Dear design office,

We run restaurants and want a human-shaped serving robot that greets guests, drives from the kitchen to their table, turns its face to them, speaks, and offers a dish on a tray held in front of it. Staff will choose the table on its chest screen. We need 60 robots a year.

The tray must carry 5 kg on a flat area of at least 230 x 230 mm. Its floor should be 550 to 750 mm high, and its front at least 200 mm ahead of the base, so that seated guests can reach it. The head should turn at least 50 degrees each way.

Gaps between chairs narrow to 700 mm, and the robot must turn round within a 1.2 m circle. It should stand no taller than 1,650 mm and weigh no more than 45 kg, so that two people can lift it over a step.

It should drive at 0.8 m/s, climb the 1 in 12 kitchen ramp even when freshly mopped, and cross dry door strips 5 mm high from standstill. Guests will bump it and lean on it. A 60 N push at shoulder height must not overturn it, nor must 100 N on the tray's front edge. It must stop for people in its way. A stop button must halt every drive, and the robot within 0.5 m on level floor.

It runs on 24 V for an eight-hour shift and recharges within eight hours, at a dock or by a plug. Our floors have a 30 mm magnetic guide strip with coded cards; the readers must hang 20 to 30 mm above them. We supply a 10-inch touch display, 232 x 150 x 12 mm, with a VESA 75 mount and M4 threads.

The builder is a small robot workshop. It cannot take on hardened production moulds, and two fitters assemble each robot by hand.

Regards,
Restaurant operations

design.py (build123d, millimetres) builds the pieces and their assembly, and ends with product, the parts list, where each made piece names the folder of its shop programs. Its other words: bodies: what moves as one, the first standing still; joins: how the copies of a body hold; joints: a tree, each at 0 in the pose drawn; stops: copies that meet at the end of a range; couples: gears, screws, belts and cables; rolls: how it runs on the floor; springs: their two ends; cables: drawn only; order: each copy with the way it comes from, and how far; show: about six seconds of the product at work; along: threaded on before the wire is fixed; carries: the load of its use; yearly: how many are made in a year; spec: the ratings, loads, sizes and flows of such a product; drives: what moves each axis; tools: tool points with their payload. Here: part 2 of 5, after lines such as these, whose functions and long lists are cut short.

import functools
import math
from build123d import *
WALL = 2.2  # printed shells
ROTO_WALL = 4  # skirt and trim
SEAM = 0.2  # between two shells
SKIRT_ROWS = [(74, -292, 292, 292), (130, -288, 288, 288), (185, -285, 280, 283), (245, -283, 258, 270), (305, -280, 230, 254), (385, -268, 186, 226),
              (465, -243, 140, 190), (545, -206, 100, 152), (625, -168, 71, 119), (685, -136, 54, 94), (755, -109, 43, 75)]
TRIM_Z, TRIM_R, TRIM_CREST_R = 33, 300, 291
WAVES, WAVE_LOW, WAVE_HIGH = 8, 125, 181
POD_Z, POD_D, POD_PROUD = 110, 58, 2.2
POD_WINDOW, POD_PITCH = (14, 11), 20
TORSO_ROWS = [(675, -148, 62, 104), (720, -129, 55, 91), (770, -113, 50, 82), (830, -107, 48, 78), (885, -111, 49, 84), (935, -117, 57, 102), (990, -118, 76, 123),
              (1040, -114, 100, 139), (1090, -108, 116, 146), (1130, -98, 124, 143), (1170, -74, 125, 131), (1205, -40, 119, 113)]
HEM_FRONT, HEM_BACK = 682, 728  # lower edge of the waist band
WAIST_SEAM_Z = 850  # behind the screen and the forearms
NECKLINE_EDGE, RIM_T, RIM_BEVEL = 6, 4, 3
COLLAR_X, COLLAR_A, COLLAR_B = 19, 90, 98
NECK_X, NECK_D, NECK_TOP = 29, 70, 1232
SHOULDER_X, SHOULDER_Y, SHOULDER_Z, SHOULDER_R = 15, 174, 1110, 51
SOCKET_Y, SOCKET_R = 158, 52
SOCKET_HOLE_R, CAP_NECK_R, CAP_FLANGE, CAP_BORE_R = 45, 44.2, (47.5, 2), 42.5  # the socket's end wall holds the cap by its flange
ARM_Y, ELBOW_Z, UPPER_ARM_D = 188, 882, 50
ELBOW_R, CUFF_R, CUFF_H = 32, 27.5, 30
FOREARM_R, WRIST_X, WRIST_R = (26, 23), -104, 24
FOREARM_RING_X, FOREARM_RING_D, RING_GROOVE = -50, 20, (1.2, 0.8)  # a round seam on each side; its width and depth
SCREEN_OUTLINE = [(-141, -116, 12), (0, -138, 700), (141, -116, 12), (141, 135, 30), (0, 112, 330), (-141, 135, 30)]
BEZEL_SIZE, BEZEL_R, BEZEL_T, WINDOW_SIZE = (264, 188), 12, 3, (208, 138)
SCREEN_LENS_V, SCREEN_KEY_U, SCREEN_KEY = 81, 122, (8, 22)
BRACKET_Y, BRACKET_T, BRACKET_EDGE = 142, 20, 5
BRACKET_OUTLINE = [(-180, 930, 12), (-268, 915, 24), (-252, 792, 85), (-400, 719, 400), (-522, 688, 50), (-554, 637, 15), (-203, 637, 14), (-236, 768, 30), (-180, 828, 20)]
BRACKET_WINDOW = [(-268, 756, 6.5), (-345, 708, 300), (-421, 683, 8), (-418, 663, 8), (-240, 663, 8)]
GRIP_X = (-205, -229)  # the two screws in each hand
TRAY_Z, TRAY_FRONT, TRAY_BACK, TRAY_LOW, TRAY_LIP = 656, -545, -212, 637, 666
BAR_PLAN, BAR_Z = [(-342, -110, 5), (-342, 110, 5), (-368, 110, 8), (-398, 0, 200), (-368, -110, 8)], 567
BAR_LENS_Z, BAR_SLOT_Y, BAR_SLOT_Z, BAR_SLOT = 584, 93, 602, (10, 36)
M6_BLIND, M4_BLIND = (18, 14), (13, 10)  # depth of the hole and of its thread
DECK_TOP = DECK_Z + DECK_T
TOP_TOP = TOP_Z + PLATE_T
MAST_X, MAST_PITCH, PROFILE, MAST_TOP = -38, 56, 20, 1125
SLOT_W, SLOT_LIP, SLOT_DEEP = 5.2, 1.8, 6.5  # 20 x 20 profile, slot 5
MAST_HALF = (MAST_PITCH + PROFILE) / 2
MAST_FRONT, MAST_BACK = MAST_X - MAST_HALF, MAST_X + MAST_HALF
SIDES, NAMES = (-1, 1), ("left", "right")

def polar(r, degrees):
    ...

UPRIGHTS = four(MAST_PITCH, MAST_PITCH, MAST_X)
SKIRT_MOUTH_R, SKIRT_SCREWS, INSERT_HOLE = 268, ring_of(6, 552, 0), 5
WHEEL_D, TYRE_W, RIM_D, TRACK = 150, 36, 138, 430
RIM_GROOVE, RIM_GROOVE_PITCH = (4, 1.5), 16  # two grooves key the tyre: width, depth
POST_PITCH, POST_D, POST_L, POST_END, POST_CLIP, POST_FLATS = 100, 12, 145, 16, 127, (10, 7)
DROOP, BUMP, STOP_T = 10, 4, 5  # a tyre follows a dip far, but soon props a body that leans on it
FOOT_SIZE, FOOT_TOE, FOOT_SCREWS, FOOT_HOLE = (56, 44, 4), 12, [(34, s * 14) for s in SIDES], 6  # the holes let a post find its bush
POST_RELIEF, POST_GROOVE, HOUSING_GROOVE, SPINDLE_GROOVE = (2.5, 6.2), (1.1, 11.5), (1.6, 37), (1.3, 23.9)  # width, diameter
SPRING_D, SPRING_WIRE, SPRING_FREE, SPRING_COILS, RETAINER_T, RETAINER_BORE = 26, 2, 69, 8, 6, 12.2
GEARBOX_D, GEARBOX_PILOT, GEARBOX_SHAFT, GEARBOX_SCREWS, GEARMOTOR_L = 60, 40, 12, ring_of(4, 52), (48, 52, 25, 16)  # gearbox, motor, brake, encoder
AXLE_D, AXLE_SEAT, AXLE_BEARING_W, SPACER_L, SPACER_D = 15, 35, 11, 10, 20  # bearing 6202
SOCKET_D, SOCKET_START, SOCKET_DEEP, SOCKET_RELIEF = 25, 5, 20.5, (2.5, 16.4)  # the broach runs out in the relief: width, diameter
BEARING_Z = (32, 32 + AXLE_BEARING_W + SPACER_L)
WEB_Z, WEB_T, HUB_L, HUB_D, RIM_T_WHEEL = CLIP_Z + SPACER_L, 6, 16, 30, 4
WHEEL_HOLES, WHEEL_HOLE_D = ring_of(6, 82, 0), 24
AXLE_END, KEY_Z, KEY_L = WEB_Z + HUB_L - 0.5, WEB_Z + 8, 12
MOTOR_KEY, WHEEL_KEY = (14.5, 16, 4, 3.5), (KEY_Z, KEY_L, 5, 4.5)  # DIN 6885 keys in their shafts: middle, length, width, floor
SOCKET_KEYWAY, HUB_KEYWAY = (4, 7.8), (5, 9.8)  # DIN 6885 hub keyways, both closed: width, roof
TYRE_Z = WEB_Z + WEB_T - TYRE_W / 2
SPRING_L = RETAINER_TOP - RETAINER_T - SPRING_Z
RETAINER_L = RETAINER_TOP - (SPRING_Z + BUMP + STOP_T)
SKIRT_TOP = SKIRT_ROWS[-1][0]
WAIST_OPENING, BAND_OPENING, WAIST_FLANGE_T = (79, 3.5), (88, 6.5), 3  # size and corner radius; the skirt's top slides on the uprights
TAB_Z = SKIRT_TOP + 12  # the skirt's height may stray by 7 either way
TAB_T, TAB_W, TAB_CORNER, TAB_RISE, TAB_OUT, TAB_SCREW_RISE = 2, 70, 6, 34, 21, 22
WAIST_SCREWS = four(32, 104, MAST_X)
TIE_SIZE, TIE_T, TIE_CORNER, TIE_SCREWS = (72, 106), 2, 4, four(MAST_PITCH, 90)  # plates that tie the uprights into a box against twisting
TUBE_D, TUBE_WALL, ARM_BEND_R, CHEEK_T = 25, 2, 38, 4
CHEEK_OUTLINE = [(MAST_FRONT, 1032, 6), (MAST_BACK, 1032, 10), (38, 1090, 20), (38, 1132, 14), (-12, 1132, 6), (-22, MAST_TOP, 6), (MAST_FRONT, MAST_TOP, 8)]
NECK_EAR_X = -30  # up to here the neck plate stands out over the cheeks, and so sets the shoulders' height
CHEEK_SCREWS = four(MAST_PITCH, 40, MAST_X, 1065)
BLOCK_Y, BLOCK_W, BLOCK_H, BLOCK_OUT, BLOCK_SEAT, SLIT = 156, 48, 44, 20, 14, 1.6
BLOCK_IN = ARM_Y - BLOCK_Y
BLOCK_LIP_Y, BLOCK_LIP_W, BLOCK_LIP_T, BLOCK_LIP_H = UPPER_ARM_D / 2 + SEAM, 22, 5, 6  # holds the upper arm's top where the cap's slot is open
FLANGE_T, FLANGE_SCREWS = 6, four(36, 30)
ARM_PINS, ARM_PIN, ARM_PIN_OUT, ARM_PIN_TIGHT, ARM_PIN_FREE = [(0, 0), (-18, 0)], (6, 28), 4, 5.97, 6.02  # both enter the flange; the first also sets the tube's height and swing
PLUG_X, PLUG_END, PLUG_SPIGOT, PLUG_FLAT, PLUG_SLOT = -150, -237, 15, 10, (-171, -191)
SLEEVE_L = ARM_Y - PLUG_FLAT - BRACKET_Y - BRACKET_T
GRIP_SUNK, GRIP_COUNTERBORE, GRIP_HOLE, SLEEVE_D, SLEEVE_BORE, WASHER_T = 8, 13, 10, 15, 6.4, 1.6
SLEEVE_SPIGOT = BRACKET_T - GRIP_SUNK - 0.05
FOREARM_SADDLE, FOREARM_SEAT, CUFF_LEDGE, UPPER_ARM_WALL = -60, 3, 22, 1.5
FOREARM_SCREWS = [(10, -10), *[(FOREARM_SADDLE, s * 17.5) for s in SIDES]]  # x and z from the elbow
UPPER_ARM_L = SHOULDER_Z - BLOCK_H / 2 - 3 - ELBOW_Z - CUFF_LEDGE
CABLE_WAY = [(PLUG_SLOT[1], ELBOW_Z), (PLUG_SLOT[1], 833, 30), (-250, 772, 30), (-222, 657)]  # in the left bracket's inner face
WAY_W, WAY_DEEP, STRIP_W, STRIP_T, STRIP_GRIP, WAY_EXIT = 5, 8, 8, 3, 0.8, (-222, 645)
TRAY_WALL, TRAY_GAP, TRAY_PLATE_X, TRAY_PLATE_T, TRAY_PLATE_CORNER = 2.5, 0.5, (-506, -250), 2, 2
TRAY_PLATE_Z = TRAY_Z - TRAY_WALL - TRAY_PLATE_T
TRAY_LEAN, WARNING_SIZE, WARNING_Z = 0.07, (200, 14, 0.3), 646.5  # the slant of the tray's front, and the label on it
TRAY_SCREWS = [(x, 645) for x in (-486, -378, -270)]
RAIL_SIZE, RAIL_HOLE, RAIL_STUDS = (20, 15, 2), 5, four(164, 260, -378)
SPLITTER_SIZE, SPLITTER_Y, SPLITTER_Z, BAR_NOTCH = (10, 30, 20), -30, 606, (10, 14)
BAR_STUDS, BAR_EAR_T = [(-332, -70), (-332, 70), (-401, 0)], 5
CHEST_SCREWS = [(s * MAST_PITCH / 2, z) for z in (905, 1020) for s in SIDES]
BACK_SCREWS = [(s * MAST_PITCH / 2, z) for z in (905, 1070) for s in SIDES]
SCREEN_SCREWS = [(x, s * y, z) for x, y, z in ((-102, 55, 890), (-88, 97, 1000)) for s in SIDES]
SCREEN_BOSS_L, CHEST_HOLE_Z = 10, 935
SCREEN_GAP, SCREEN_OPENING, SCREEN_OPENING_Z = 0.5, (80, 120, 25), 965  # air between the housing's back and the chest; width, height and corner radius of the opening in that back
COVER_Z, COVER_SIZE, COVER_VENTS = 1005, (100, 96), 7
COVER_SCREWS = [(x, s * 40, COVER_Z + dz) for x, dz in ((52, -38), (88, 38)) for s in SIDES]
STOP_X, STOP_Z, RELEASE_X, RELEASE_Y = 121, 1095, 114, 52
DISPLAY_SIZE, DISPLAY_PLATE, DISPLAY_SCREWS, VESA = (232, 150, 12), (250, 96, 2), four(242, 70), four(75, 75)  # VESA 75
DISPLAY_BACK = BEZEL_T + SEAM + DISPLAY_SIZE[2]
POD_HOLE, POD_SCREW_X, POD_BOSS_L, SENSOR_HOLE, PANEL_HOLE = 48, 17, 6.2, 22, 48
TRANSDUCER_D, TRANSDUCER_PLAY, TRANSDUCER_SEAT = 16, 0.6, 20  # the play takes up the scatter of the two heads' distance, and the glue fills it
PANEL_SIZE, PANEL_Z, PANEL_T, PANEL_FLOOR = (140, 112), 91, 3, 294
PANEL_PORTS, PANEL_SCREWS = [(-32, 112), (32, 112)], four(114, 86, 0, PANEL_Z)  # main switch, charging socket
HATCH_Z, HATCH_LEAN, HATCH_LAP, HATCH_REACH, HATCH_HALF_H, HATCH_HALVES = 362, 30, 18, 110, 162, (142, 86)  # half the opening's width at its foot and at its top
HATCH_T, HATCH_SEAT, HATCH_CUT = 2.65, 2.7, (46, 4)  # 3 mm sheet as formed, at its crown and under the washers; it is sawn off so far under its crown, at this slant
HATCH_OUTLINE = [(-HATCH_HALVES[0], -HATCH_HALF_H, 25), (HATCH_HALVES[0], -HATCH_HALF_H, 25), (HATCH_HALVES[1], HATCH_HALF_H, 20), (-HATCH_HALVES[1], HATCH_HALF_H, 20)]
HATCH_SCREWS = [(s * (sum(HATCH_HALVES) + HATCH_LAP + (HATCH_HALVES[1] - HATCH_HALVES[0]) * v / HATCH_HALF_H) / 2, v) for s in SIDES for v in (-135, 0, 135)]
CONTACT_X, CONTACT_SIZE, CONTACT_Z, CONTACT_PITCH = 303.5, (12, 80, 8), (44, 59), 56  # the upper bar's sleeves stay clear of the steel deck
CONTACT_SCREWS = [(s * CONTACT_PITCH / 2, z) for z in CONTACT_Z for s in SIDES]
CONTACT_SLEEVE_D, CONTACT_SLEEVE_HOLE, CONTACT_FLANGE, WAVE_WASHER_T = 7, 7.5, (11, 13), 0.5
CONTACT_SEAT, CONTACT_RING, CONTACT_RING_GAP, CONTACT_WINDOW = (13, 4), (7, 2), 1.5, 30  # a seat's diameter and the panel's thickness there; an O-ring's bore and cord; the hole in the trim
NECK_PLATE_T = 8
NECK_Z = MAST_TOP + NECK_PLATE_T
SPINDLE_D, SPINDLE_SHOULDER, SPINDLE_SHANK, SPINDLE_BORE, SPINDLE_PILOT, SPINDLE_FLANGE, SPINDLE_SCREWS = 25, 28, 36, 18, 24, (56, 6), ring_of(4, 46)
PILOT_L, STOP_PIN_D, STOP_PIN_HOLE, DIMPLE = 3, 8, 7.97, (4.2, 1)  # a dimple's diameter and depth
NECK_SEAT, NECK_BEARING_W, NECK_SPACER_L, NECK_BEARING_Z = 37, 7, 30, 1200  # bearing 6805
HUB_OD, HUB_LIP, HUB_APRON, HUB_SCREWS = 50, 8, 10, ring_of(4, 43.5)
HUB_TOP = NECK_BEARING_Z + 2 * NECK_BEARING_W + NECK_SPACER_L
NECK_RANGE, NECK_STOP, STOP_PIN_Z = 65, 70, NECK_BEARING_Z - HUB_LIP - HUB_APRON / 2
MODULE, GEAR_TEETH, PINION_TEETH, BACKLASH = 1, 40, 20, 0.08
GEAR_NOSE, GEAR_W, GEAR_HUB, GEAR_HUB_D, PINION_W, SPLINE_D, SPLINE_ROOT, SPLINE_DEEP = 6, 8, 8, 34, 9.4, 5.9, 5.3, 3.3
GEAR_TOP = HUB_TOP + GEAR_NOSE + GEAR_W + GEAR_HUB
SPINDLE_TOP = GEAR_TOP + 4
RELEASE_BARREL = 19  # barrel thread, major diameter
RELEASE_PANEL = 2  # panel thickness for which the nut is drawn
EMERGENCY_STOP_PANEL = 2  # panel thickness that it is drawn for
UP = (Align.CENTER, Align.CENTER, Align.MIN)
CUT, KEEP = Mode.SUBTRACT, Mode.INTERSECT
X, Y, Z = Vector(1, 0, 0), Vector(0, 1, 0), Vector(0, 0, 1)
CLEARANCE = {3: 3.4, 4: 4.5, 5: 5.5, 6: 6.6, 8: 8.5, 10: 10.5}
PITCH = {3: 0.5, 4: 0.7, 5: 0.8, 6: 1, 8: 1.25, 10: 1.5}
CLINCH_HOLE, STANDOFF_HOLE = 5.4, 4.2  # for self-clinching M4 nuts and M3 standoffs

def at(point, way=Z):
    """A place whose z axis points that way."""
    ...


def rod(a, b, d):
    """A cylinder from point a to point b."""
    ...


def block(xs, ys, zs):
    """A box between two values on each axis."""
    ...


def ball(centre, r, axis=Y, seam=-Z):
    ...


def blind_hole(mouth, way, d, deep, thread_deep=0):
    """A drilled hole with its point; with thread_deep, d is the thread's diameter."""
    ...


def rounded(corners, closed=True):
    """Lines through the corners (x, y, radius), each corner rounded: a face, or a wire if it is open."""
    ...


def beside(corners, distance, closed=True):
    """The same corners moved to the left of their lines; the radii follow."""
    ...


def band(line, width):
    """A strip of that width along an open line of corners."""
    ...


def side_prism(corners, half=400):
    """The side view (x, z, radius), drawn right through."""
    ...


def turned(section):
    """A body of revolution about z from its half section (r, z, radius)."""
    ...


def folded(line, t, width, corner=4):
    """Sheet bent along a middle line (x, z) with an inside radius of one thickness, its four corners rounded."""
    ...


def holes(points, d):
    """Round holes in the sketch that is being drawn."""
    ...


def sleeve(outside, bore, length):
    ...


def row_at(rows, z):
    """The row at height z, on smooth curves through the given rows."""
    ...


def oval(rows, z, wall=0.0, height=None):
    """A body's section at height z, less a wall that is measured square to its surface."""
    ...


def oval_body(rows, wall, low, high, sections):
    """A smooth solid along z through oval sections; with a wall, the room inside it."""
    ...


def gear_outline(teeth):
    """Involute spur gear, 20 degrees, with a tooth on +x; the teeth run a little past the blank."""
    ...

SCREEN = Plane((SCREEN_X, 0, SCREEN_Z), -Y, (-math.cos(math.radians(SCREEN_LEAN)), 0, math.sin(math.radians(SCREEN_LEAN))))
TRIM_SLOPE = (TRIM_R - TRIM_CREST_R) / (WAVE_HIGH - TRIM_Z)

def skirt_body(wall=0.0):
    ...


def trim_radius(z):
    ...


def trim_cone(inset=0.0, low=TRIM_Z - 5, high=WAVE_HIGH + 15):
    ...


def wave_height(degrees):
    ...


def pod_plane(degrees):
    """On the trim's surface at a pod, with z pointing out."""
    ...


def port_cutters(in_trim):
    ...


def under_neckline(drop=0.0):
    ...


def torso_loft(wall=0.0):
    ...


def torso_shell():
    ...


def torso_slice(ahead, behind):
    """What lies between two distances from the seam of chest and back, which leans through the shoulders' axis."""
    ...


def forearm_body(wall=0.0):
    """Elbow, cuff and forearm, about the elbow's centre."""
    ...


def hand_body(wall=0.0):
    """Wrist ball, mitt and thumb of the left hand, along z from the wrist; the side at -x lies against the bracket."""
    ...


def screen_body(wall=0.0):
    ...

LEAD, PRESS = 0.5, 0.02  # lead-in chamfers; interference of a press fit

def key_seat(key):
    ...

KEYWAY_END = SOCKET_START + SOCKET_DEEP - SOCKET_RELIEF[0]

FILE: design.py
def make_axle():
    head, r, neck, (wide, roof) = SOCKET_D / 2, (AXLE_D + PRESS / 2) / 2, SPACER_D / 2, SOCKET_KEYWAY
    with BuildPart() as axle:
        add(turned([(0, SOCKET_START), (head - LEAD, SOCKET_START), (head, SOCKET_START + LEAD), (head, BEARING_Z[0] - 1), (neck, BEARING_Z[0]), (r, BEARING_Z[0]), (r, AXLE_END - LEAD), (r - LEAD, AXLE_END), (0, AXLE_END)]))
        add([rod((0, 0, SOCKET_START), (0, 0, SOCKET_START + SOCKET_DEEP), GEARBOX_SHAFT), blind_hole((0, 0, SOCKET_START), Z, GEARBOX_SHAFT - 0.2, SOCKET_DEEP + 1), blind_hole((0, 0, AXLE_END), -Z, 6, *M6_BLIND)], mode=CUT)
        add(rod((0, 0, KEYWAY_END), (0, 0, SOCKET_START + SOCKET_DEEP), SOCKET_RELIEF[1]), mode=CUT)
        add(block((0, roof), (-wide / 2, wide / 2), (SOCKET_START, KEYWAY_END)), mode=CUT)
        add(key_seat(WHEEL_KEY), mode=CUT)
    return axle.part


def make_axle_spacer():
    return sleeve(SPACER_D, AXLE_D + 0.1, SPACER_L)


def tyre_ribs(over_rim):
    wide, deep = RIM_GROOVE
    return [Pos(0, 0, (s * RIM_GROOVE_PITCH - wide) / 2) * sleeve(RIM_D + 2 * over_rim, RIM_D - 2 * deep, wide) for s in SIDES]


def make_wheel():
    rim, face, r = RIM_D / 2, WEB_Z + WEB_T, AXLE_D / 2 + 0.01
    with BuildPart() as wheel:
        add(turned([(r + LEAD, WEB_Z), (rim - RIM_T_WHEEL, WEB_Z, 2), (rim - RIM_T_WHEEL, face - TYRE_W), (rim - LEAD, face - TYRE_W), (rim, face - TYRE_W + LEAD), (rim, face - LEAD), (rim - LEAD, face),
                    (HUB_D / 2, face, 2), (HUB_D / 2, WEB_Z + HUB_L - LEAD), (HUB_D / 2 - LEAD, WEB_Z + HUB_L), (r, WEB_Z + HUB_L), (r, WEB_Z + LEAD)]))
        add([Pos(0, 0, TYRE_Z) * rib for rib in tyre_ribs(1)], mode=CUT)
        with Locations(*WHEEL_HOLES):
            Hole(WHEEL_HOLE_D / 2)
        add(block((0, HUB_KEYWAY[1]), (-HUB_KEYWAY[0] / 2, HUB_KEYWAY[0] / 2), (WEB_Z, WEB_Z + HUB_L)), mode=CUT)
    return wheel.part


def make_tyre():
    """Moulded onto the wheel, whose grooves it fills."""
    with BuildPart() as tyre:
        add(turned([(RIM_D / 2, -TYRE_W / 2 + LEAD), (WHEEL_D / 2, -TYRE_W / 2 + LEAD, 5), (WHEEL_D / 2, TYRE_W / 2 - LEAD, 5), (RIM_D / 2, TYRE_W / 2 - LEAD)]))
        add(tyre_ribs(1))
    return tyre.part


def post_blank():
    """z = 0 is the shoulder that stands on the foot."""
    r, relief, core, groove, root = POST_D / 2, POST_RELIEF[0], POST_RELIEF[1] / 2, POST_GROOVE[0], POST_GROOVE[1] / 2
    return turned([(0, -POST_END), (3, -POST_END), (4, 1 - POST_END), (4, -relief), (core, -relief), (core, 0), (r - LEAD, 0), (r, LEAD),  # M8 with its relief
                   (r, POST_CLIP), (root, POST_CLIP), (root, POST_CLIP + groove), (r, POST_CLIP + groove), (r, POST_L - 1), (r - 1, POST_L), (0, POST_L)])  # groove for a circlip DIN 471 12 x 1


def make_guide_post():
    across, long = POST_FLATS
    with BuildPart() as post:
        add(post_blank())
        add([block((s * across / 2, s * POST_D), (-POST_D, POST_D), (POST_L - long, POST_L)) for s in SIDES], mode=CUT)  # a spanner holds it here
    return post.part


def make_post_foot():
    """Screwed up against the deck; the post stands at its origin."""
    with BuildPart() as foot:
        with BuildSketch():
            with Locations((FOOT_SIZE[0] / 2 - FOOT_TOE, 0)):
                RectangleRounded(*FOOT_SIZE[:2], 6)
            holes([(0, 0)], CLEARANCE[8])
            holes(FOOT_SCREWS, FOOT_HOLE)
        extrude(amount=FOOT_SIZE[2])
    return foot.part


def make_spring():
    return sleeve(SPRING_D, SPRING_D - 2 * SPRING_WIRE, SPRING_L)


def make_spring_retainer():
    bore, spigot, rim = RETAINER_BORE / 2, SPRING_D / 2 - SPRING_WIRE - 1, SPRING_D / 2 + 1.5
    return turned([(bore, 0), (rim, 0), (rim, RETAINER_T), (spigot, RETAINER_T), (spigot, RETAINER_L - LEAD), (spigot - LEAD, RETAINER_L), (bore, RETAINER_L)])


def make_stop_washer():
    return sleeve(19, POST_D + 0.2, STOP_T)


# ---------------------------------------------------------------- skirt, trim and what sits in them
def make_skirt():
    with BuildPart() as skirt:
        add(skirt_body())
        add(skirt_body(ROTO_WALL), mode=CUT)
        with BuildSketch(Plane.XY.offset(DECK_TOP)):  # flange on the deck
            Circle(SKIRT_MOUTH_R)
            with Locations(*SKIRT_SCREWS):
                Circle(INSERT_HOLE / 2)
        extrude(amount=ROTO_WALL + 1, both=True, mode=CUT)
        with BuildSketch(Plane.XY.offset(SKIRT_TOP)):  # the uprights pass here, and four holes hold it while it is routed
            add(waist_opening(WAIST_OPENING, INSERT_HOLE))
        extrude(amount=ROTO_WALL + 1, both=True, mode=CUT)
        add(port_cutters(False), mode=CUT)
        with BuildSketch(hatch_place() * Pos(0, 0, 20)):  # main board, drivers, fuses, cells and all their plugs are reached here
            add(rounded(HATCH_OUTLINE))
        extrude(amount=-HATCH_REACH, mode=CUT)
        add([p * rod(Z, -Z * (ROTO_WALL + 2), INSERT_HOLE) for p in hatch_places()], mode=CUT)
    return skirt.part


def on_skirt(start, way):
    """The place where a ray from inside leaves the skirt, with z pointing out."""
    wall = max(skirt_body().faces(), key=lambda f: f.area)
    spot = max((hit for hit, _ in wall.find_intersection_points(Axis(start, way))), key=lambda hit: hit.dot(way))
    return Plane(spot, Z.cross(wall.normal_at(spot)), wall.normal_at(spot)).location


def hatch_place():
    return Pos(row_at(SKIRT_ROWS, HATCH_Z)[1], 0, HATCH_Z) * Rot(0, -HATCH_LEAN, 0) * Plane.YZ.location


@functools.cache
def hatch_places():
    middle = hatch_place()
    return [on_skirt((middle * Pos(u, v, -90)).position, middle.z_axis.direction) for u, v in HATCH_SCREWS]


HATCH_BASE = hatch_place() * Pos(0, 0, -HATCH_CUT[0]) * Rot(HATCH_CUT[1], 0, 0)


def under_hatch(more):
    """The skirt, grown by so much, seen from the plane in which the hatch's long edges lie."""
    return HATCH_BASE.inverse() * oval_body(SKIRT_ROWS, -more, DECK_TOP, SKIRT_TOP, 15)


def make_service_hatch():
    with BuildPart() as hatch:
        Box(2 * TRIM_R, 2 * (HATCH_HALF_H + HATCH_LAP), HATCH_REACH, align=UP)
        add(under_hatch(HATCH_T), mode=KEEP)
        add(under_hatch(0.03), mode=CUT)
        add([HATCH_BASE.inverse() * p * rod(-Z, Z * (HATCH_T + 1), CLEARANCE[5]) for p in hatch_places()], mode=CUT)
    return hatch.part


def waist_opening(sizes, hole):
    size, corner = sizes
    with BuildSketch() as opening:
        with Locations((MAST_X, 0)):
            RectangleRounded(size, size, corner)
        with Locations(*WAIST_SCREWS):
            Circle(hole / 2)
    return opening.sketch


def on_trim(y, z):
    """The place on the trim's back at that y and height, with z pointing out."""
    degrees = math.degrees(math.asin(y / trim_radius(z)))
    return Plane((*polar(trim_radius(z), degrees), z), (*polar(1, degrees + 90), 0), (*polar(1, degrees), TRIM_SLOPE)).location


PANEL_PLACES, CONTACT_WINDOWS = [on_trim(*p) for p in PANEL_SCREWS], [(s * CONTACT_PITCH / 2, sum(CONTACT_Z) / 2) for s in SIDES]


def make_base_trim():
    steps = WAVES * 32
    rims = [Edge.make_spline([(*polar(r, a), wave_height(a)) for a in (360 * k / steps for k in range(steps))], periodic=True, parameters=list(range(steps + 1))) for r in (TRIM_R - 25, TRIM_R + 10)]
    with BuildPart() as trim:
        add(trim_cone(0, TRIM_Z))
        add(trim_cone(ROTO_WALL), mode=CUT)
        add(Solid.extrude(Face.make_surface_from_curves(*rims), Z * 100), mode=CUT)
        add(port_cutters(True), mode=CUT)
        add([rod((TRIM_R + 5, y, z), (TRIM_R - 15, y, z), CONTACT_WINDOW) for y, z in CONTACT_WINDOWS], mode=CUT)  # the contacts' sleeves pass freely
        add([p * rod(Z, -Z * (ROTO_WALL + 2), INSERT_HOLE) for p in PANEL_PLACES], mode=CUT)
    return trim.part


def make_sensor_pod():
    r = POD_HOLE / 2 - SEAM
    with BuildPart() as pod:
        add(turned([(0, -2), (POD_D / 2, -2), (POD_D / 2, POD_PROUD, 2), (0, POD_PROUD)]))
        add(pod_plane(0).to_local_coords(trim_cone(-0.05)), mode=CUT)
        add(turned([(r - WALL, 1), (r, 1), (r, -4.5), (r - 0.8, -5.3), (r - WALL, -5.3)]))  # the trim hangs on this spigot
        with BuildSketch(Plane.XY.offset(1)):  # seat for the two transducers
            SlotCenterToCenter(POD_PITCH, TRANSDUCER_SEAT, rotation=90)
        extrude(amount=-6.3)
        for s in SIDES:
            add(rod((0, s * POD_PITCH / 2, 0), (0, s * POD_PITCH / 2, -7), TRANSDUCER_D + TRANSDUCER_PLAY), mode=CUT)
            add(rod((s * POD_SCREW_X, 0, 1), (s * POD_SCREW_X, 0, -POD_BOSS_L), 10))
            add(rod((s * POD_SCREW_X, 0, 0.2), (s * POD_SCREW_X, 0, -7), 4), mode=CUT)
        with BuildSketch(Plane.XY.offset(-1)):
            with GridLocations(0, POD_PITCH, 1, 2):
                RectangleRounded(*POD_WINDOW, 4)
        extrude(amount=POD_PROUD + 2, mode=CUT)
    return pod.part


def make_charge_panel():
    with BuildPart() as panel:
        with BuildSketch(Plane.YZ.offset(TRIM_R - 30)):
            with Locations((0, PANEL_Z)):
                RectangleRounded(*PANEL_SIZE, 14)
        extrude(amount=50)
        add(trim_cone(-PANEL_T), mode=KEEP)
        add(block((TRIM_R - 10, CONTACT_X), (-44, 44), (CONTACT_Z[0] - 8, CONTACT_Z[1] + 8)))
        add(trim_cone(-0.05), mode=CUT)
        for (y, z), d in zip(PANEL_PORTS, (23, 12.1)):
            add(rod((PANEL_FLOOR - 16, y, z), (PANEL_FLOOR + 4, y, z), PANEL_HOLE - 2 * SEAM) & trim_cone(-1))
            add([rod((PANEL_FLOOR, y, z), (TRIM_R + 9, y, z), 36), rod((PANEL_FLOOR - 2, y, z), (PANEL_FLOOR - 20, y, z), PANEL_HOLE - 4), rod((PANEL_FLOOR - 3, y, z), (PANEL_FLOOR + 1, y, z), d)], mode=CUT)
        add([rod((TRIM_R - 15, y, z), (x, y, z), d) for y, z in CONTACT_SCREWS for x, d in ((CONTACT_X, CONTACT_SLEEVE_HOLE), (CONTACT_X - CONTACT_SEAT[1], CONTACT_SEAT[0]))], mode=CUT)
        add([p * rod(-Z, Z * (PANEL_T + 1), CLEARANCE[5]) for p in PANEL_PLACES], mode=CUT)
    return panel.part


CONTACT_MITRE, CONTACT_HOLE, CONTACT_SLEEVE_L = 30, (9.5, 7.5), CONTACT_FLANGE[1] + CONTACT_RING_GAP + CONTACT_SEAT[1]


def make_contact_sleeve():
    """Carries the current and the screw's force from the terminal to the bar. Its shank is longer than the panel is thick; an O-ring under its flange takes up the rest."""
    bore, r, rim, t = CLEARANCE[4] / 2, CONTACT_SLEEVE_D / 2, CONTACT_FLANGE[0] / 2, CONTACT_FLANGE[1]
    return turned([(bore, 0), (rim, 0), (rim, t), (r, t), (r, CONTACT_SLEEVE_L - 0.3), (r - 0.3, CONTACT_SLEEVE_L), (bore, CONTACT_SLEEVE_L)])


def make_charge_contact():
    thick, length, high = CONTACT_SIZE
    slant = thick / 2 * math.tan(math.radians(CONTACT_MITRE))
    with BuildPart() as bar:
        with BuildSketch():
            Polygon((0, -length / 2 - slant), (thick, -length / 2 + slant), (thick, length / 2 - slant), (0, length / 2 + slant), align=None)
        extrude(amount=high / 2, both=True)
        add([blind_hole((0, s * CONTACT_PITCH / 2, 0), X, 4, *CONTACT_HOLE) for s in SIDES], mode=CUT)
    return bar.part


# ---------------------------------------------------------------- body frame
def profile_corners():
    """Outline of the 20 x 20 profile with its four slots."""
    face, lip, floor, rib = PROFILE / 2, PROFILE / 2 - SLOT_LIP, PROFILE / 2 - SLOT_DEEP, 1.1
    half = [(floor, floor - rib), (6.6, 6.6 - rib), (lip, 6.6 - rib), (lip, SLOT_W / 2), (face, SLOT_W / 2), (face, face - 0.8)]
    side = [(x, -y) for x, y in half[::-1]] + half
    return [(x * c - y * s, x * s + y * c) for c, s in ((1, 0), (0, 1), (-1, 0), (0, -1)) for x, y in side]


UPRIGHT_L, UPRIGHT_THREAD = MAST_TOP - TOP_TOP, 18


def make_upright():
    with BuildPart() as upright:
        with BuildSketch():
            Polygon(*profile_corners(), align=None)
            holes([(0, 0)], 5 - PITCH[5])
        extrude(amount=UPRIGHT_L)
        add([rod((0, 0, z), (0, 0, z + UPRIGHT_THREAD), 5) for z in (0, UPRIGHT_L - UPRIGHT_THREAD)], mode=CUT)
    return upright.part


TAB_LINE = [(TAB_OUT, TAB_T / 2), (TAB_T / 2, TAB_T / 2), (TAB_T / 2, TAB_RISE)]
TAB_HOLES = [(y - MAST_HALF, x - MAST_X) for x, y in WAIST_SCREWS[2:]]


def make_tie_plate():
    with BuildPart() as plate:
        with BuildSketch():
            RectangleRounded(*TIE_SIZE, TIE_CORNER)
            holes(TIE_SCREWS, CLEARANCE[4])
        extrude(amount=TIE_T)
    return plate.part


def make_waist_tab():
    """Set by a gauge from the uprights' top ends, which also place the shoulders; the waist band hangs on it, clear of the skirt."""
    with BuildPart() as tab:
        add(folded(TAB_LINE, TAB_T, TAB_W, TAB_CORNER))
        with Locations(*TAB_HOLES):
            Hole(CLINCH_HOLE / 2)
        add([rod((0, s * MAST_PITCH / 2, TAB_SCREW_RISE), (TAB_T, s * MAST_PITCH / 2, TAB_SCREW_RISE), CLEARANCE[4]) for s in SIDES], mode=CUT)
    return tab.part


CROSSBAR_HALF = BLOCK_Y - FLANGE_T


def make_crossbar():
    return sleeve(TUBE_D, TUBE_D - 2 * TUBE_WALL, 2 * CROSSBAR_HALF)


def make_cheek():
    with BuildPart() as cheek:
        with BuildSketch():
            add(rounded(CHEEK_OUTLINE))
            holes([(SHOULDER_X, SHOULDER_Z)], TUBE_D + 0.4)
            holes(CHEEK_SCREWS, CLEARANCE[4])
        extrude(amount=CHEEK_T)
    return cheek.part


def make_shoulder_flange():
    with BuildPart() as flange:
        with BuildSketch():
            RectangleRounded(BLOCK_W + 4, BLOCK_H + 6, 8)
            holes(FLANGE_SCREWS, 5)
            holes(ARM_PINS, ARM_PIN_FREE)
        extrude(amount=FLANGE_T)
    return flange.part


COLLAR_SCREWS = [(NECK_X + 36, s * 18) for s in SIDES]
NECK_PLATE_TAPS = {4: [(NECK_X + x, y) for x, y in SPINDLE_SCREWS]}


def make_neck_plate():
    with BuildPart() as plate:
        with BuildSketch():
            half = [(MAST_FRONT, MAST_HALF + CHEEK_T, 6), (NECK_EAR_X, MAST_HALF + CHEEK_T, 2), (NECK_EAR_X + 4, MAST_HALF - 0.5, 2), (NECK_X + 46, MAST_HALF - 0.5, 8)]
            add(rounded(half + [(x, -y, r) for x, y, r in half[::-1]]))
            holes(UPRIGHTS, CLEARANCE[5])
            holes([(NECK_X, 0)], SPINDLE_PILOT + 0.2)
            holes(COLLAR_SCREWS, CLEARANCE[4])
            holes(NECK_PLATE_TAPS[4], 4)
        extrude(amount=NECK_PLATE_T)
    return plate.part


# ---------------------------------------------------------------- arms
BLOCK_OUTLINE = [(-BLOCK_W / 2, -BLOCK_OUT, 1), (BLOCK_W / 2, -BLOCK_OUT, 1), (BLOCK_W / 2, BLOCK_IN, 1), (-BLOCK_W / 2, BLOCK_IN, 1)]
BLOCK_LIP = [(-BLOCK_LIP_W / 2, BLOCK_LIP_Y, 1), (BLOCK_LIP_W / 2, BLOCK_LIP_Y, 1), (BLOCK_LIP_W / 2, BLOCK_LIP_Y + BLOCK_LIP_T, 1), (-BLOCK_LIP_W / 2, BLOCK_LIP_Y + BLOCK_LIP_T, 1)]
BLOCK_BORE, BLOCK_PASSAGE, ARM_PIN_DEEP = TUBE_D + 0.05, 18, ARM_PIN[1] - ARM_PIN_OUT


def make_shoulder_block():
    """Four screws pass it from outside into the flange; the two that cross the slit also clamp the tube."""
    with BuildPart() as clamp:
        with BuildSketch():
            add(rounded(BLOCK_OUTLINE))
            holes([(0, 0)], BLOCK_PASSAGE)
        extrude(amount=BLOCK_H / 2, both=True)
        add(rod((0, 0, -BLOCK_H / 2), (0, 0, BLOCK_SEAT + LEAD), BLOCK_BORE), mode=CUT)
        chamfer(clamp.faces().sort_by(Axis.Z)[0].inner_wires()[0].edges(), LEAD)
        with BuildSketch(Plane.XY.offset(-BLOCK_H / 2)):
            add(rounded(BLOCK_LIP))
        extrude(amount=-BLOCK_LIP_H)
        add(block((0, BLOCK_W), (-SLIT / 2, SLIT / 2), (-BLOCK_H, BLOCK_H)), mode=CUT)
        add([rod((x, BLOCK_IN, z), (x, -BLOCK_OUT, z), CLEARANCE[5]) for x, z in FLANGE_SCREWS], mode=CUT)
        add([rod((x, BLOCK_IN, z), (x, -BLOCK_OUT if x else 0, z), ARM_PIN_TIGHT) for x, z in ARM_PINS], mode=CUT)
    return clamp.part


ARM_UP, ARM_OUT = SHOULDER_Z + BLOCK_SEAT - ELBOW_Z, SHOULDER_X - PLUG_X


def make_arm_tube():
    with BuildPart() as tube:
        with BuildSketch(Plane.XY.offset(ARM_UP)):
            Circle(TUBE_D / 2)
            Circle(TUBE_D / 2 - TUBE_WALL, mode=CUT)
        sweep(path=Plane.XZ * rounded([(0, ARM_UP), (0, 0, ARM_BEND_R), (-ARM_OUT, 0)], False))
        add(rod((0, -TUBE_D, ARM_UP - BLOCK_SEAT), (0, TUBE_D, ARM_UP - BLOCK_SEAT), ARM_PIN_FREE), mode=CUT)  # through both walls, so that it serves either side
    return tube.part


PLUG_L, PLUG_BORE, PLUG_SLOT_W, PLUG_FLAT_FROM = PLUG_X - PLUG_END, 12, 8, PLUG_X - PLUG_SLOT[1] - 7

def plug_blank():
    r, spigot = TUBE_D / 2, TUBE_D / 2 - TUBE_WALL - 0.1
    return turned([(0, -PLUG_SPIGOT), (spigot - 1, -PLUG_SPIGOT), (spigot, 1 - PLUG_SPIGOT), (spigot, 0), (r, 0), (r, PLUG_L - 2), (r - 2, PLUG_L), (0, PLUG_L)])


def make_wrist_plug():  # z runs forward from the tube's end
    r = TUBE_D / 2
    with BuildPart() as plug:
        add(Rot(0, 0, 90) * plug_blank())
        add(Rot(0, 0, 90) * blind_hole((0, 0, -PLUG_SPIGOT), Z, PLUG_BORE, PLUG_SPIGOT + PLUG_X - PLUG_SLOT[1]), mode=CUT)
        add(block((-r, -PLUG_FLAT), (-r, r), (PLUG_FLAT_FROM, PLUG_L)), mode=CUT)
        with BuildSketch(Plane.YZ):  # the lead's socket sits in this slot's front end
            with Locations((0, PLUG_X - sum(PLUG_SLOT) / 2)):
                SlotCenterToCenter(PLUG_SLOT[0] - PLUG_SLOT[1], PLUG_SLOT_W, rotation=90)
        extrude(amount=-r - 1, mode=CUT)
        add([rod((-r - 1, 0, PLUG_X - x), (r + 1, 0, PLUG_X - x), 6) for x in GRIP_X], mode=CUT)
    return plug.part


def make_shoulder_cap():
    """About the ball's centre; +y is toward the torso. It slides on from outside, over the block and its screws."""
    tube_y, face, floor = SHOULDER_Y - ARM_Y, SHOULDER_Y - SOCKET_Y - SEAM, -BLOCK_H / 2 - SEAM
    inside, (rim, rim_t) = face + WALL + 2 * SEAM, CAP_FLANGE
    with BuildPart() as room:  # its ribs make a pocket round the block
        add(ball((0, 0, 0), SHOULDER_R - WALL, Y, Z))
        add(block((-99, 99), (face - WALL, 99), (-99, 99)), mode=CUT)
        add(rod(Y * (face - 2 * WALL), Y * face, 2 * CAP_BORE_R))
        add(block((-99, 99), (-99, 99), (floor, floor - WALL)), mode=CUT)
        for s in SIDES:
            add([block((s * (BLOCK_W / 2 + SEAM), s * 99), (-99, 99), (3, 5)), block((s * 14, s * 16), (-99, 99), (BLOCK_H / 2 + SEAM, 99))], mode=CUT)
    with BuildPart() as cap:
        add(ball((0, 0, 0), SHOULDER_R, Y, Z))
        add(block((-99, 99), (face, 99), (-99, 99)), mode=CUT)
        add(room.part, mode=CUT)
        add(Plane((0, 0, 0), -Z, Y) * turned([(CAP_BORE_R, face), (CAP_NECK_R, face), (CAP_NECK_R, inside), (rim, inside), (rim, inside + rim_t), (CAP_BORE_R, inside + rim_t)]))
        for d, top in ((UPPER_ARM_D, floor - WALL - 0.1), (TUBE_D, floor + 1)):  # open toward the torso
            with BuildSketch(Plane.XY.offset(top)):
                with Locations((0, tube_y + SHOULDER_R)):
                    SlotCenterToCenter(2 * SHOULDER_R, d + 2 * SEAM, rotation=90)
            extrude(amount=-SHOULDER_R, mode=CUT)
    return cap.part


def make_upper_arm():
    return sleeve(UPPER_ARM_D, UPPER_ARM_D - 2 * UPPER_ARM_WALL, UPPER_ARM_L)


@functools.cache
def forearm_half():
    """The bosses stop short of the middle plane, so the screws draw the saddles tight on the tube."""
    end = WRIST_X - SHOULDER_X
    with BuildPart() as half:
        add(forearm_body())
        add(forearm_body(WALL), mode=CUT)
        ring = at((FOREARM_RING_X - SHOULDER_X, 0, 0), Y) * sleeve(FOREARM_RING_D + RING_GROOVE[0], FOREARM_RING_D - RING_GROOVE[0], ELBOW_R)
        add(ring - forearm_body(RING_GROOVE[1]), mode=CUT)
        with BuildPart(mode=Mode.PRIVATE) as inside:  # saddles on the tube and a ledge for the sleeve
            add([block((x - 1, x + 1), (-40, 40), (-40, 40)) for x in (FOREARM_SADDLE, end + 8)])
            add(rod((0, 0, CUFF_LEDGE - 2), (0, 0, CUFF_LEDGE), 2 * ELBOW_R) - rod((0, 0, 0), (0, 0, CUFF_H), UPPER_ARM_D - 6))
            add(forearm_body(1), mode=KEEP)
            add(rod((-ELBOW_R - 5, 0, 0), (end - 5, 0, 0), TUBE_D), mode=CUT)
        add(inside.part)
        add(block((-200, 99), (SEAM / 2, 99), (-99, 99)), mode=KEEP)
        add([rod((x, SEAM / 2, z), (x, 40, z), 9) & forearm_body(0.8) for x, z in FOREARM_SCREWS])  # bosses
    return half.part


def make_forearm_right_half():
    with BuildPart() as half:
        add(forearm_half())
        add([rod((x, start, z), (x, 40, z), d) for x, z in FOREARM_SCREWS for start, d in ((FOREARM_SEAT, 6.2), (-1, 3.2))], mode=CUT)  # screw wells
    return half.part


def make_forearm_left_half():
    with BuildPart() as half:
        add(forearm_half())
        add([rod((x, -1, z), (x, 11, z), 2.3) for x, z in FOREARM_SCREWS], mode=CUT)
        mirror(about=Plane.XZ, mode=Mode.REPLACE)
    return half.part


@functools.cache
def make_hand():
    palm = BRACKET_Y + BRACKET_T - ARM_Y
    with BuildPart() as hand:
        add(hand_body())
        add(hand_body(WALL), mode=CUT)
        add(rod((0, 0, -1), (0, 0, 5), TUBE_D + 2 * SEAM), mode=CUT)
        for x in GRIP_X:  # bosses round the two sleeves
            add(rod((palm + 1, 0, WRIST_X - x), (-TUBE_D / 2 - 0.5, 0, WRIST_X - x), SLEEVE_D + 4))
            add(rod((palm - 1, 0, WRIST_X - x), (0, 0, WRIST_X - x), SLEEVE_D + SEAM), mode=CUT)
        add(rod((palm - 1, 0, WRIST_X - CABLE_WAY[0][0]), (palm + 5, 0, WRIST_X - CABLE_WAY[0][0]), PLUG_SLOT_W), mode=CUT)
    return hand.part


def make_right_hand():
    with BuildPart() as hand:
        add(make_hand())
        mirror(about=Plane.XZ, mode=Mode.REPLACE)
    return hand.part


def make_grip_sleeve():
    """Stands on the plug's flat; the bracket hangs on its spigot, which the washer meets once the plastic has given 0.05."""
    bore, spigot, r = SLEEVE_BORE / 2, GRIP_HOLE / 2 - 0.04, SLEEVE_D / 2
    return turned([(bore, -SLEEVE_SPIGOT), (spigot - 0.3, -SLEEVE_SPIGOT), (spigot, 0.3 - SLEEVE_SPIGOT), (spigot, 0), (r, 0), (r, SLEEVE_L), (bore, SLEEVE_L)])


# ---------------------------------------------------------------- tray
def tray_bracket(inner):
    """Drawn in the side view, z through its thickness; inner is the height of the face toward the tray."""
    way = Z if inner == 0 else -Z
    with BuildPart() as bracket:
        with BuildSketch():
            add(rounded(BRACKET_OUTLINE))
            add(rounded(BRACKET_WINDOW), mode=CUT)
        extrude(amount=BRACKET_T)
        fillet([e for f in bracket.faces().filter_by(Plane.XY) for e in f.edges()], BRACKET_EDGE)
        for x in GRIP_X:
            mouth = Vector(x, ELBOW_Z, inner)
            add([rod(mouth, mouth + way * GRIP_SUNK, GRIP_COUNTERBORE), rod(mouth, mouth + way * BRACKET_T, GRIP_HOLE)], mode=CUT)
        add([blind_hole((x, y, inner), way, 4, *M4_BLIND) for x, y in TRAY_SCREWS], mode=CUT)
    return bracket.part


def round_ended(line, width):
    """A band with a half circle at each end."""
    with BuildSketch() as sketch:
        add(band(line, width))
        with Locations(line[0][:2], line[-1][:2]):
            Circle(width / 2)
    return sketch.sketch


def make_right_bracket():
    return tray_bracket(BRACKET_T)


def make_left_bracket():
    with BuildPart() as bracket:
        add(tray_bracket(0))
        extrude(round_ended(CABLE_WAY, STRIP_W), STRIP_T, Z, mode=CUT)  # a way for the sensor bar's cable
        extrude(round_ended(CABLE_WAY, WAY_W), WAY_DEEP, Z, mode=CUT)
        extrude(round_ended([CABLE_WAY[-1], WAY_EXIT], WAY_W), WAY_DEEP, Z, mode=CUT)
        add(rod((*CABLE_WAY[0], 0), (*CABLE_WAY[0], BRACKET_T), STRIP_W), mode=CUT)  # the lead's plug goes in here, and the strip keeps it home
    return bracket.part


def make_cable_strip():
    with BuildPart() as strip:
        with BuildSketch():
            add(round_ended(CABLE_WAY, STRIP_W + STRIP_GRIP))
        extrude(amount=STRIP_T)
    return strip.part


def tray_section(wall=0.0, low=TRAY_LOW):
    """Side view of the tray's upper face: a round lip at each end of the floor."""
    lean = TRAY_LEAN * (TRAY_LIP - low)
    front, back = TRAY_FRONT + 2, TRAY_BACK - 2
    line = [(front - lean, low), (front, TRAY_LIP, 11), (front + 20, TRAY_LIP, 10), (front + 32, TRAY_Z, 6), (back - 30, TRAY_Z, 6), (back - 19, TRAY_LIP, 10), (back, TRAY_LIP, 9), (back + lean, low)]
    return beside(line, -wall, False)


def make_tray():
    with BuildPart() as tray:
        add(side_prism(tray_section(), BRACKET_Y - TRAY_GAP))
        add(side_prism(tray_section(TRAY_WALL, TRAY_LOW - 5)), mode=CUT)
    return tray.part


TRAY_PLATE_MID, TRAY_PLATE_L = sum(TRAY_PLATE_X) / 2, TRAY_PLATE_X[1] - TRAY_PLATE_X[0]
TRAY_PLATE_STUDS = [(x - TRAY_PLATE_MID, y) for x, y in BAR_STUDS + RAIL_STUDS]


def make_tray_plate():
    with BuildPart() as plate:
        with BuildSketch():
            RectangleRounded(TRAY_PLATE_L, 2 * (BRACKET_Y - TRAY_GAP), TRAY_PLATE_CORNER)
            holes(TRAY_PLATE_STUDS, 4)
        extrude(amount=TRAY_PLATE_T)
    return plate.part


RAIL_HOLES = [((BRACKET_Y - y, 0, x - TRAY_PLATE_MID), Y, RAIL_HOLE) for x, y in RAIL_STUDS[2:]] + [((0, TRAY_PLATE_Z - z, x - TRAY_PLATE_MID), X, CLEARANCE[4]) for x, z in TRAY_SCREWS]


def make_tray_rail():
    """An angle along z: the plate lies on the leg along x, and the leg along y is screwed to a bracket."""
    wide, high, t = RAIL_SIZE
    with BuildPart() as rail:
        with BuildSketch():
            Polygon((0, 0), (wide, 0), (wide, t), (t, t), (t, high), (0, high), align=None)
        extrude(amount=TRAY_PLATE_L / 2, both=True)
        add([rod(p, Vector(p) + way * t, d) for p, way, d in RAIL_HOLES], mode=CUT)
    return rail.part


BAR_BACK, BAR_LENS_X, BAR_SLOT_X = BAR_PLAN[0][0], -390, -371


def make_sensor_bar():
    with BuildPart() as bar:
        with BuildSketch(Plane.XY.offset(BAR_Z)):
            add(rounded(BAR_PLAN))
        extrude(amount=TRAY_PLATE_Z - BAR_Z)
        fillet(bar.faces().sort_by(Axis.Z)[0].edges(), 4)
        with BuildSketch(Plane.XY.offset(BAR_Z + WALL + 1)):
            add(rounded(beside(BAR_PLAN, WALL)))
        extrude(amount=100, mode=CUT)
        for x, y in BAR_STUDS:  # ears under the tray plate
            add(block((BAR_BACK - 1, x + 7) if y else (x - 7, BAR_LENS_X + 0.5), (y - 9, y + 9), (TRAY_PLATE_Z - BAR_EAR_T, TRAY_PLATE_Z)))
            add(rod((x, y, TRAY_PLATE_Z - BAR_EAR_T), (x, y, TRAY_PLATE_Z), CLEARANCE[4]), mode=CUT)
        add(block((BAR_BACK - 5, BAR_BACK + 1), (SPLITTER_Y - BAR_NOTCH[0] / 2, SPLITTER_Y + BAR_NOTCH[0] / 2), (TRAY_PLATE_Z - BAR_NOTCH[1], TRAY_PLATE_Z)), mode=CUT)  # cable notch
        add(rod((BAR_LENS_X + 1, 0, BAR_LENS_Z), (BAR_LENS_X + 10, 0, BAR_LENS_Z), 16))
        add(rod((BAR_LENS_X - 9, 0, BAR_LENS_Z), (BAR_LENS_X + 10, 0, BAR_LENS_Z), 12.1), mode=CUT)
        with BuildSketch(Plane.YZ.offset(BAR_SLOT_X + 6)):
            with Locations(*[(s * BAR_SLOT_Y, BAR_SLOT_Z) for s in SIDES]):
                RectangleRounded(BAR_SLOT[0] + 0.1, BAR_SLOT[1] + 0.1, 2)
        extrude(amount=-20, mode=CUT)
    return bar.part


# ---------------------------------------------------------------- torso and screen
def make_waist_band():
    hem = [(-170, HEM_FRONT - 4), (70, HEM_BACK + 3), (70, WAIST_SEAM_Z), (-170, WAIST_SEAM_Z)]
    ring = lambda wall, z, high: Solid.extrude(Face(oval(TORSO_ROWS, WAIST_SEAM_Z, wall, z)), Z * high)
    with BuildPart() as waist:
        add(torso_loft())
        add(side_prism(hem), mode=KEEP)
        add(torso_loft(WALL), mode=CUT)
        add(ring(1.2, WAIST_SEAM_Z - 4, 3.8) + ring(WALL + 0.4, WAIST_SEAM_Z - 1, 7) - ring(WALL + 2.2, WAIST_SEAM_Z - 5, 15))  # spigot for chest and back
        with BuildSketch(Plane.XY.offset(TAB_Z + TAB_T)):  # flange on the tabs
            add(Face(oval(TORSO_ROWS, TAB_Z + TAB_T + WAIST_FLANGE_T / 2, 1, 0)))
            add(waist_opening(BAND_OPENING, CLEARANCE[4]), mode=CUT)
        extrude(amount=WAIST_FLANGE_T)
    return waist.part


def screw_wells(points, face, way):
    """Tubes from the torso's wall to an upright's face, and the holes down them."""
    tubes = [rod((face, y, z), (face + way * 150, y, z), 13) & torso_loft(1) for y, z in points]
    return tubes, [rod((face + way * deep, y, z), (face + way * 150, y, z), d) for y, z in points for deep, d in ((4, 9), (-1, CLEARANCE[4]))]


def make_chest():
    with BuildPart() as chest:
        add(torso_shell())
        add(torso_slice(-300, -SEAM / 2), mode=KEEP)
        flanks = block((-200, 200), (-200, 200), (WAIST_SEAM_Z + 12, SHOULDER_Z - SOCKET_R - 6))
        for wall, ahead, behind in ((1, -6, -SEAM), (WALL + 0.4, -2, 4)):  # a lip under the back's edge
            add((torso_slice(ahead, behind) & flanks & torso_loft(wall)) - torso_loft(WALL + 2))
        tubes, bores = screw_wells(CHEST_SCREWS, MAST_FRONT, -1)
        add(tubes + [rod((x, y, z), (x + 22, y, z), 10) for x, y, z in SCREEN_SCREWS])
        add(bores + [rod((x, y, z), (x + 9, y, z), 5) for x, y, z in SCREEN_SCREWS], mode=CUT)
        add(rod((-150, 0, CHEST_HOLE_Z), (MAST_FRONT, 0, CHEST_HOLE_Z), 44), mode=CUT)
    return chest.part


def cover_prism(grow, start=MAST_BACK):
    with BuildPart() as prism:
        with BuildSketch(Plane.YZ.offset(start)):
            with Locations((0, COVER_Z)):
                RectangleRounded(COVER_SIZE[0] + 2 * grow, COVER_SIZE[1] + 2 * grow, 10 + grow)
        extrude(amount=150)
    return prism.part


def make_back():
    with BuildPart() as back:
        add(torso_shell())
        add(torso_slice(SEAM / 2, 300), mode=KEEP)
        add(cover_prism(SEAM), mode=CUT)
        for x, y, z in COVER_SCREWS:  # lugs behind the cover
            add((block((x - 9, x + 20), (y - math.copysign(5, y), y + math.copysign(22, y)), (z - 5, z + 5)) & torso_loft(1)) - cover_prism(SEAM + 0.1, x))
            add(rod((x, y, z), (x - 10, y, z), 2.3), mode=CUT)
        tubes, bores = screw_wells(BACK_SCREWS, MAST_BACK, 1)
        add(tubes + [rod((STOP_X - 12, 0, STOP_Z), (STOP_X, 0, STOP_Z), 38)])
        add(bores + [rod((STOP_X - 20, 0, STOP_Z), (x, 0, STOP_Z), d) for x, d in ((STOP_X - EMERGENCY_STOP_PANEL, 33), (STOP_X + 1, 22.3))], mode=CUT)  # 22 mm panel hole, IEC 60947-5-1
        add(rod((RELEASE_X - 16, RELEASE_Y, STOP_Z), (RELEASE_X, RELEASE_Y, STOP_Z), 33))  # the brakes' release button
        add([rod((RELEASE_X - 20, RELEASE_Y, STOP_Z), (x, RELEASE_Y, STOP_Z), d) for x, d in ((RELEASE_X - RELEASE_PANEL, 28.5), (RELEASE_X + 1, RELEASE_BARREL + 0.2))], mode=CUT)
    return back.part


def make_rear_cover():
    with BuildPart() as cover:
        add(cover_prism(0))
        add(torso_loft(), mode=KEEP)
        add(torso_loft(WALL), mode=CUT)
        for x, y, z in COVER_SCREWS:
            add(rod((x, y, z), (x + 30, y, z), 10) & torso_loft(1))
            add([rod((x + deep, y, z), (x + 30, y, z), d) for deep, d in ((2.5, 6.5), (-1, 3.2))], mode=CUT)
        with BuildSketch(Plane.YZ):
            with Locations((0, COVER_Z)):
                with GridLocations(0, 9, 1, COVER_VENTS):
                    SlotOverall(56, 3.5)
        extrude(amount=150, mode=CUT)
    return cover.part


def make_collar():
    r, top = NECK_D / 2, RIM_T + SEAM
    with BuildPart() as collar:
        with BuildSketch(Plane.XY.offset(NECK_Z)):
            with Locations((COLLAR_X, 0)):
                Ellipse(COLLAR_A + 2.5, COLLAR_B + 2.5)
        extrude(amount=100)
        add(under_neckline(top), mode=KEEP)
        add(Pos(NECK_X, 0) * turned([(0, 1160), (r + 22, 1160), (r + 22, 1163), (r + 0.3, 1187, 25), (r - 0.3, 1202), (0, 1202)]))  # the neck flares into the collar
        add(under_neckline(top + WALL), mode=CUT)
        add(rod((NECK_X, 0, NECK_Z), (NECK_X, 0, NECK_TOP), NECK_D))
        for x, y in COLLAR_SCREWS:
            add(rod((x, y, NECK_Z), (x, y, NECK_Z + 15), 13))
            add(rod((x, y, NECK_Z), (x, y, NECK_Z + 12.5), 2.8), mode=CUT)
        add(rod((NECK_X, 0, NECK_Z), (NECK_X, 0, NECK_TOP), NECK_D - 2 * WALL), mode=CUT)
    return collar.part


def make_screen_housing():
    wide, high = BEZEL_SIZE
    with BuildPart() as housing:
        add(screen_body())
        add(torso_loft(-SCREEN_GAP), mode=CUT)
        add(screen_body(WALL) - torso_loft(-SCREEN_GAP - WALL), mode=CUT)  # its back follows the chest at full thickness
        with BuildSketch(Plane.YZ.offset(MAST_FRONT)):  # cables and air pass here
            with Locations((0, SCREEN_OPENING_Z)):
                RectangleRounded(*SCREEN_OPENING)
        extrude(amount=-50, mode=CUT)
        with BuildSketch(SCREEN.offset(-1)):  # ledge for the bezel
            RectangleRounded(wide + 4, high + 4, BEZEL_R + 2)
        extrude(amount=-BEZEL_T - 1)
        for grow, deep in ((SEAM, BEZEL_T), (-6, BEZEL_T + 3)):
            with BuildSketch(SCREEN):
                RectangleRounded(wide + 2 * grow, high + 2 * grow, BEZEL_R + grow)
            extrude(amount=-deep, mode=CUT)
        seat = -DISPLAY_BACK - DISPLAY_PLATE[2]
        for u, v in DISPLAY_SCREWS:  # lugs for the display plate
            add(SCREEN * block((u - math.copysign(4, u), math.copysign(SCREEN_OUTLINE[2][0] - 1, u)), (v - 4, v + 4), (seat - 9, seat)))
            add(SCREEN * rod((u, v, seat), (u, v, seat - 9), 2.3), mode=CUT)
        for x, y, z in SCREEN_SCREWS:
            add(rod((x, y, z), (x - SCREEN_BOSS_L, y, z), 11))
            add(rod((x + 1, y, z), (x - SCREEN_BOSS_L, y, z), CLEARANCE[4]), mode=CUT)
    return housing.part


def make_screen_bezel():
    with BuildPart() as bezel:
        with BuildSketch():
            RectangleRounded(*BEZEL_SIZE, BEZEL_R)
            RectangleRounded(*WINDOW_SIZE, 1, mode=CUT)
            holes([(0, SCREEN_LENS_V)], 7.1)
            for u, wide in ((SCREEN_KEY_U, SCREEN_KEY[0] + 0.1), (-SCREEN_KEY_U, 4)):  # the guest's key, and a vent
                with Locations((u, 0)):
                    SlotOverall(SCREEN_KEY[1] + 0.1, wide, rotation=90, mode=CUT)
        extrude(amount=BEZEL_T)
    return bezel.part


def make_display_plate():
    with BuildPart() as plate:
        with BuildSketch():
            RectangleRounded(*DISPLAY_PLATE[:2], 5)
            RectangleRounded(52, 52, 8, mode=CUT)
            holes(VESA, CLEARANCE[4])
            holes(DISPLAY_SCREWS, CLEARANCE[3])
        extrude(amount=DISPLAY_PLATE[2])
    return plate.part


# ---------------------------------------------------------------- neck
GEAR_SET_SCREWS = (135, 225)
DIMPLES = [(Vector(*polar(SPINDLE_D / 2, a), GEAR_TOP - GEAR_HUB / 2 - NECK_Z), Vector(polar(-1, a))) for a in GEAR_SET_SCREWS]


def make_neck_spindle():
    """z = 0 is the neck plate's top."""
    bore, pilot, flange, shank, r = SPINDLE_BORE / 2, SPINDLE_PILOT / 2, SPINDLE_FLANGE[0] / 2, SPINDLE_SHANK / 2, (SPINDLE_D - PRESS) / 2  # g6: the bearings slide on by hand
    shoulder, groove, top = NECK_BEARING_Z - NECK_Z, GEAR_TOP - NECK_Z, SPINDLE_TOP - NECK_Z
    wide, root, step = SPINDLE_GROOVE[0], SPINDLE_GROOVE[1] / 2, shoulder - HUB_LIP - 0.5
    with BuildPart() as spindle:
        add(turned([(bore, -PILOT_L), (pilot - LEAD, -PILOT_L), (pilot, LEAD - PILOT_L), (pilot, 0), (flange, 0), (flange, SPINDLE_FLANGE[1]), (shank, SPINDLE_FLANGE[1], 1), (shank, step),
                    (SPINDLE_SHOULDER / 2, step), (SPINDLE_SHOULDER / 2, shoulder), (r, shoulder),
                    (r, groove), (root, groove), (root, groove + wide), (r, groove + wide), (r, top - LEAD), (r - LEAD, top), (bore, top)]))  # groove for a circlip DIN 471 25 x 1.2
        add([rod((x, y, 0), (x, y, SPINDLE_FLANGE[1]), CLEARANCE[4]) for x, y in SPINDLE_SCREWS], mode=CUT)
        add(rod((0, 0, STOP_PIN_Z - NECK_Z), (shank + 1, 0, STOP_PIN_Z - NECK_Z), STOP_PIN_HOLE), mode=CUT)
        add([blind_hole(mouth - way, way, DIMPLE[0], DIMPLE[1] + 1) for mouth, way in DIMPLES], mode=CUT)  # the gear's set screws seat here
    return spindle.part


HUB_L_NECK, HUB_THREAD, APRON_BORE = HUB_TOP - NECK_BEARING_Z + HUB_LIP, 8, SPINDLE_SHANK + 2


def beside_stop(r, distance, side):
    """A point at that distance beside the stop pin's axis, with the head turned to its stop."""
    x, y = (a + b for a, b in zip(polar(r, NECK_STOP), polar(distance, NECK_STOP + 90)))
    return x, side * y


def hub_blank():
    r, seat, lip = HUB_OD / 2, (NECK_SEAT - PRESS) / 2, NECK_SEAT / 2 - 2
    return turned([(lip, 0), (APRON_BORE / 2, 0), (APRON_BORE / 2, -HUB_APRON), (r - LEAD, -HUB_APRON), (r, LEAD - HUB_APRON), (r, HUB_L_NECK - LEAD), (r - LEAD, HUB_L_NECK),
                   (seat + LEAD, HUB_L_NECK), (seat, HUB_L_NECK - LEAD), (seat, HUB_LIP), (lip, HUB_LIP)])


def make_head_hub():
    with BuildPart() as hub:
        add(hub_blank())
        with BuildSketch():  # the ends of this gap in the apron meet the spindle's pin
            Polygon(*[beside_stop(r, STOP_PIN_D / 2, -1) for r in (5, 40)], (60, 0), *[beside_stop(r, STOP_PIN_D / 2, 1) for r in (40, 5)], align=None)
        extrude(amount=-HUB_APRON, mode=CUT)
        add([blind_hole((x, y, HUB_L_NECK), -Z, 3, HUB_THREAD + 2, HUB_THREAD) for x, y in HUB_SCREWS], mode=CUT)
    return hub.part


def make_neck_spacer():
    return sleeve(NECK_SEAT - 0.1, NECK_SEAT - 4, NECK_SPACER_L)


def make_inner_spacer():
    """Its ends touch the inner rings only; the outer spacer keeps it in line until the spindle enters."""
    bore, end, r = SPINDLE_D / 2 + 0.1, SPINDLE_SHOULDER / 2, NECK_SEAT / 2 - 2.2
    return turned([(bore + LEAD, 0), (end, 0), (r, r - end), (r, NECK_SPACER_L - r + end), (end, NECK_SPACER_L), (bore + LEAD, NECK_SPACER_L), (bore, NECK_SPACER_L - LEAD), (bore, LEAD)])


GEAR_L = GEAR_NOSE + GEAR_W + GEAR_HUB


def tooth_gaps(teeth, start, width):
    with BuildPart() as gaps:
        with BuildSketch(Plane.XY.offset(start)):
            Circle(MODULE * (teeth / 2 + 2))
            add(gear_outline(teeth), mode=CUT)
        extrude(amount=width)
    return gaps.part


def gear_blank():
    bore, nose, tip, hub = SPINDLE_D / 2 + 0.02, SPINDLE_SHOULDER / 2, MODULE * (GEAR_TEETH / 2 + 1), GEAR_HUB_D / 2
    return turned([(bore, 0), (nose, 0), (nose, GEAR_NOSE), (tip, GEAR_NOSE), (tip, GEAR_NOSE + GEAR_W), (hub, GEAR_NOSE + GEAR_W), (hub, GEAR_L), (bore, GEAR_L)])


def make_neck_gear():
    with BuildPart() as gear:
        add(gear_blank())
        add(tooth_gaps(GEAR_TEETH, GEAR_NOSE, GEAR_W), mode=CUT)
        add([rod((0, 0, GEAR_L - GEAR_HUB / 2), (*polar(GEAR_HUB_D, a), GEAR_L - GEAR_HUB / 2), 4) for a in GEAR_SET_SCREWS], mode=CUT)
    return gear.part
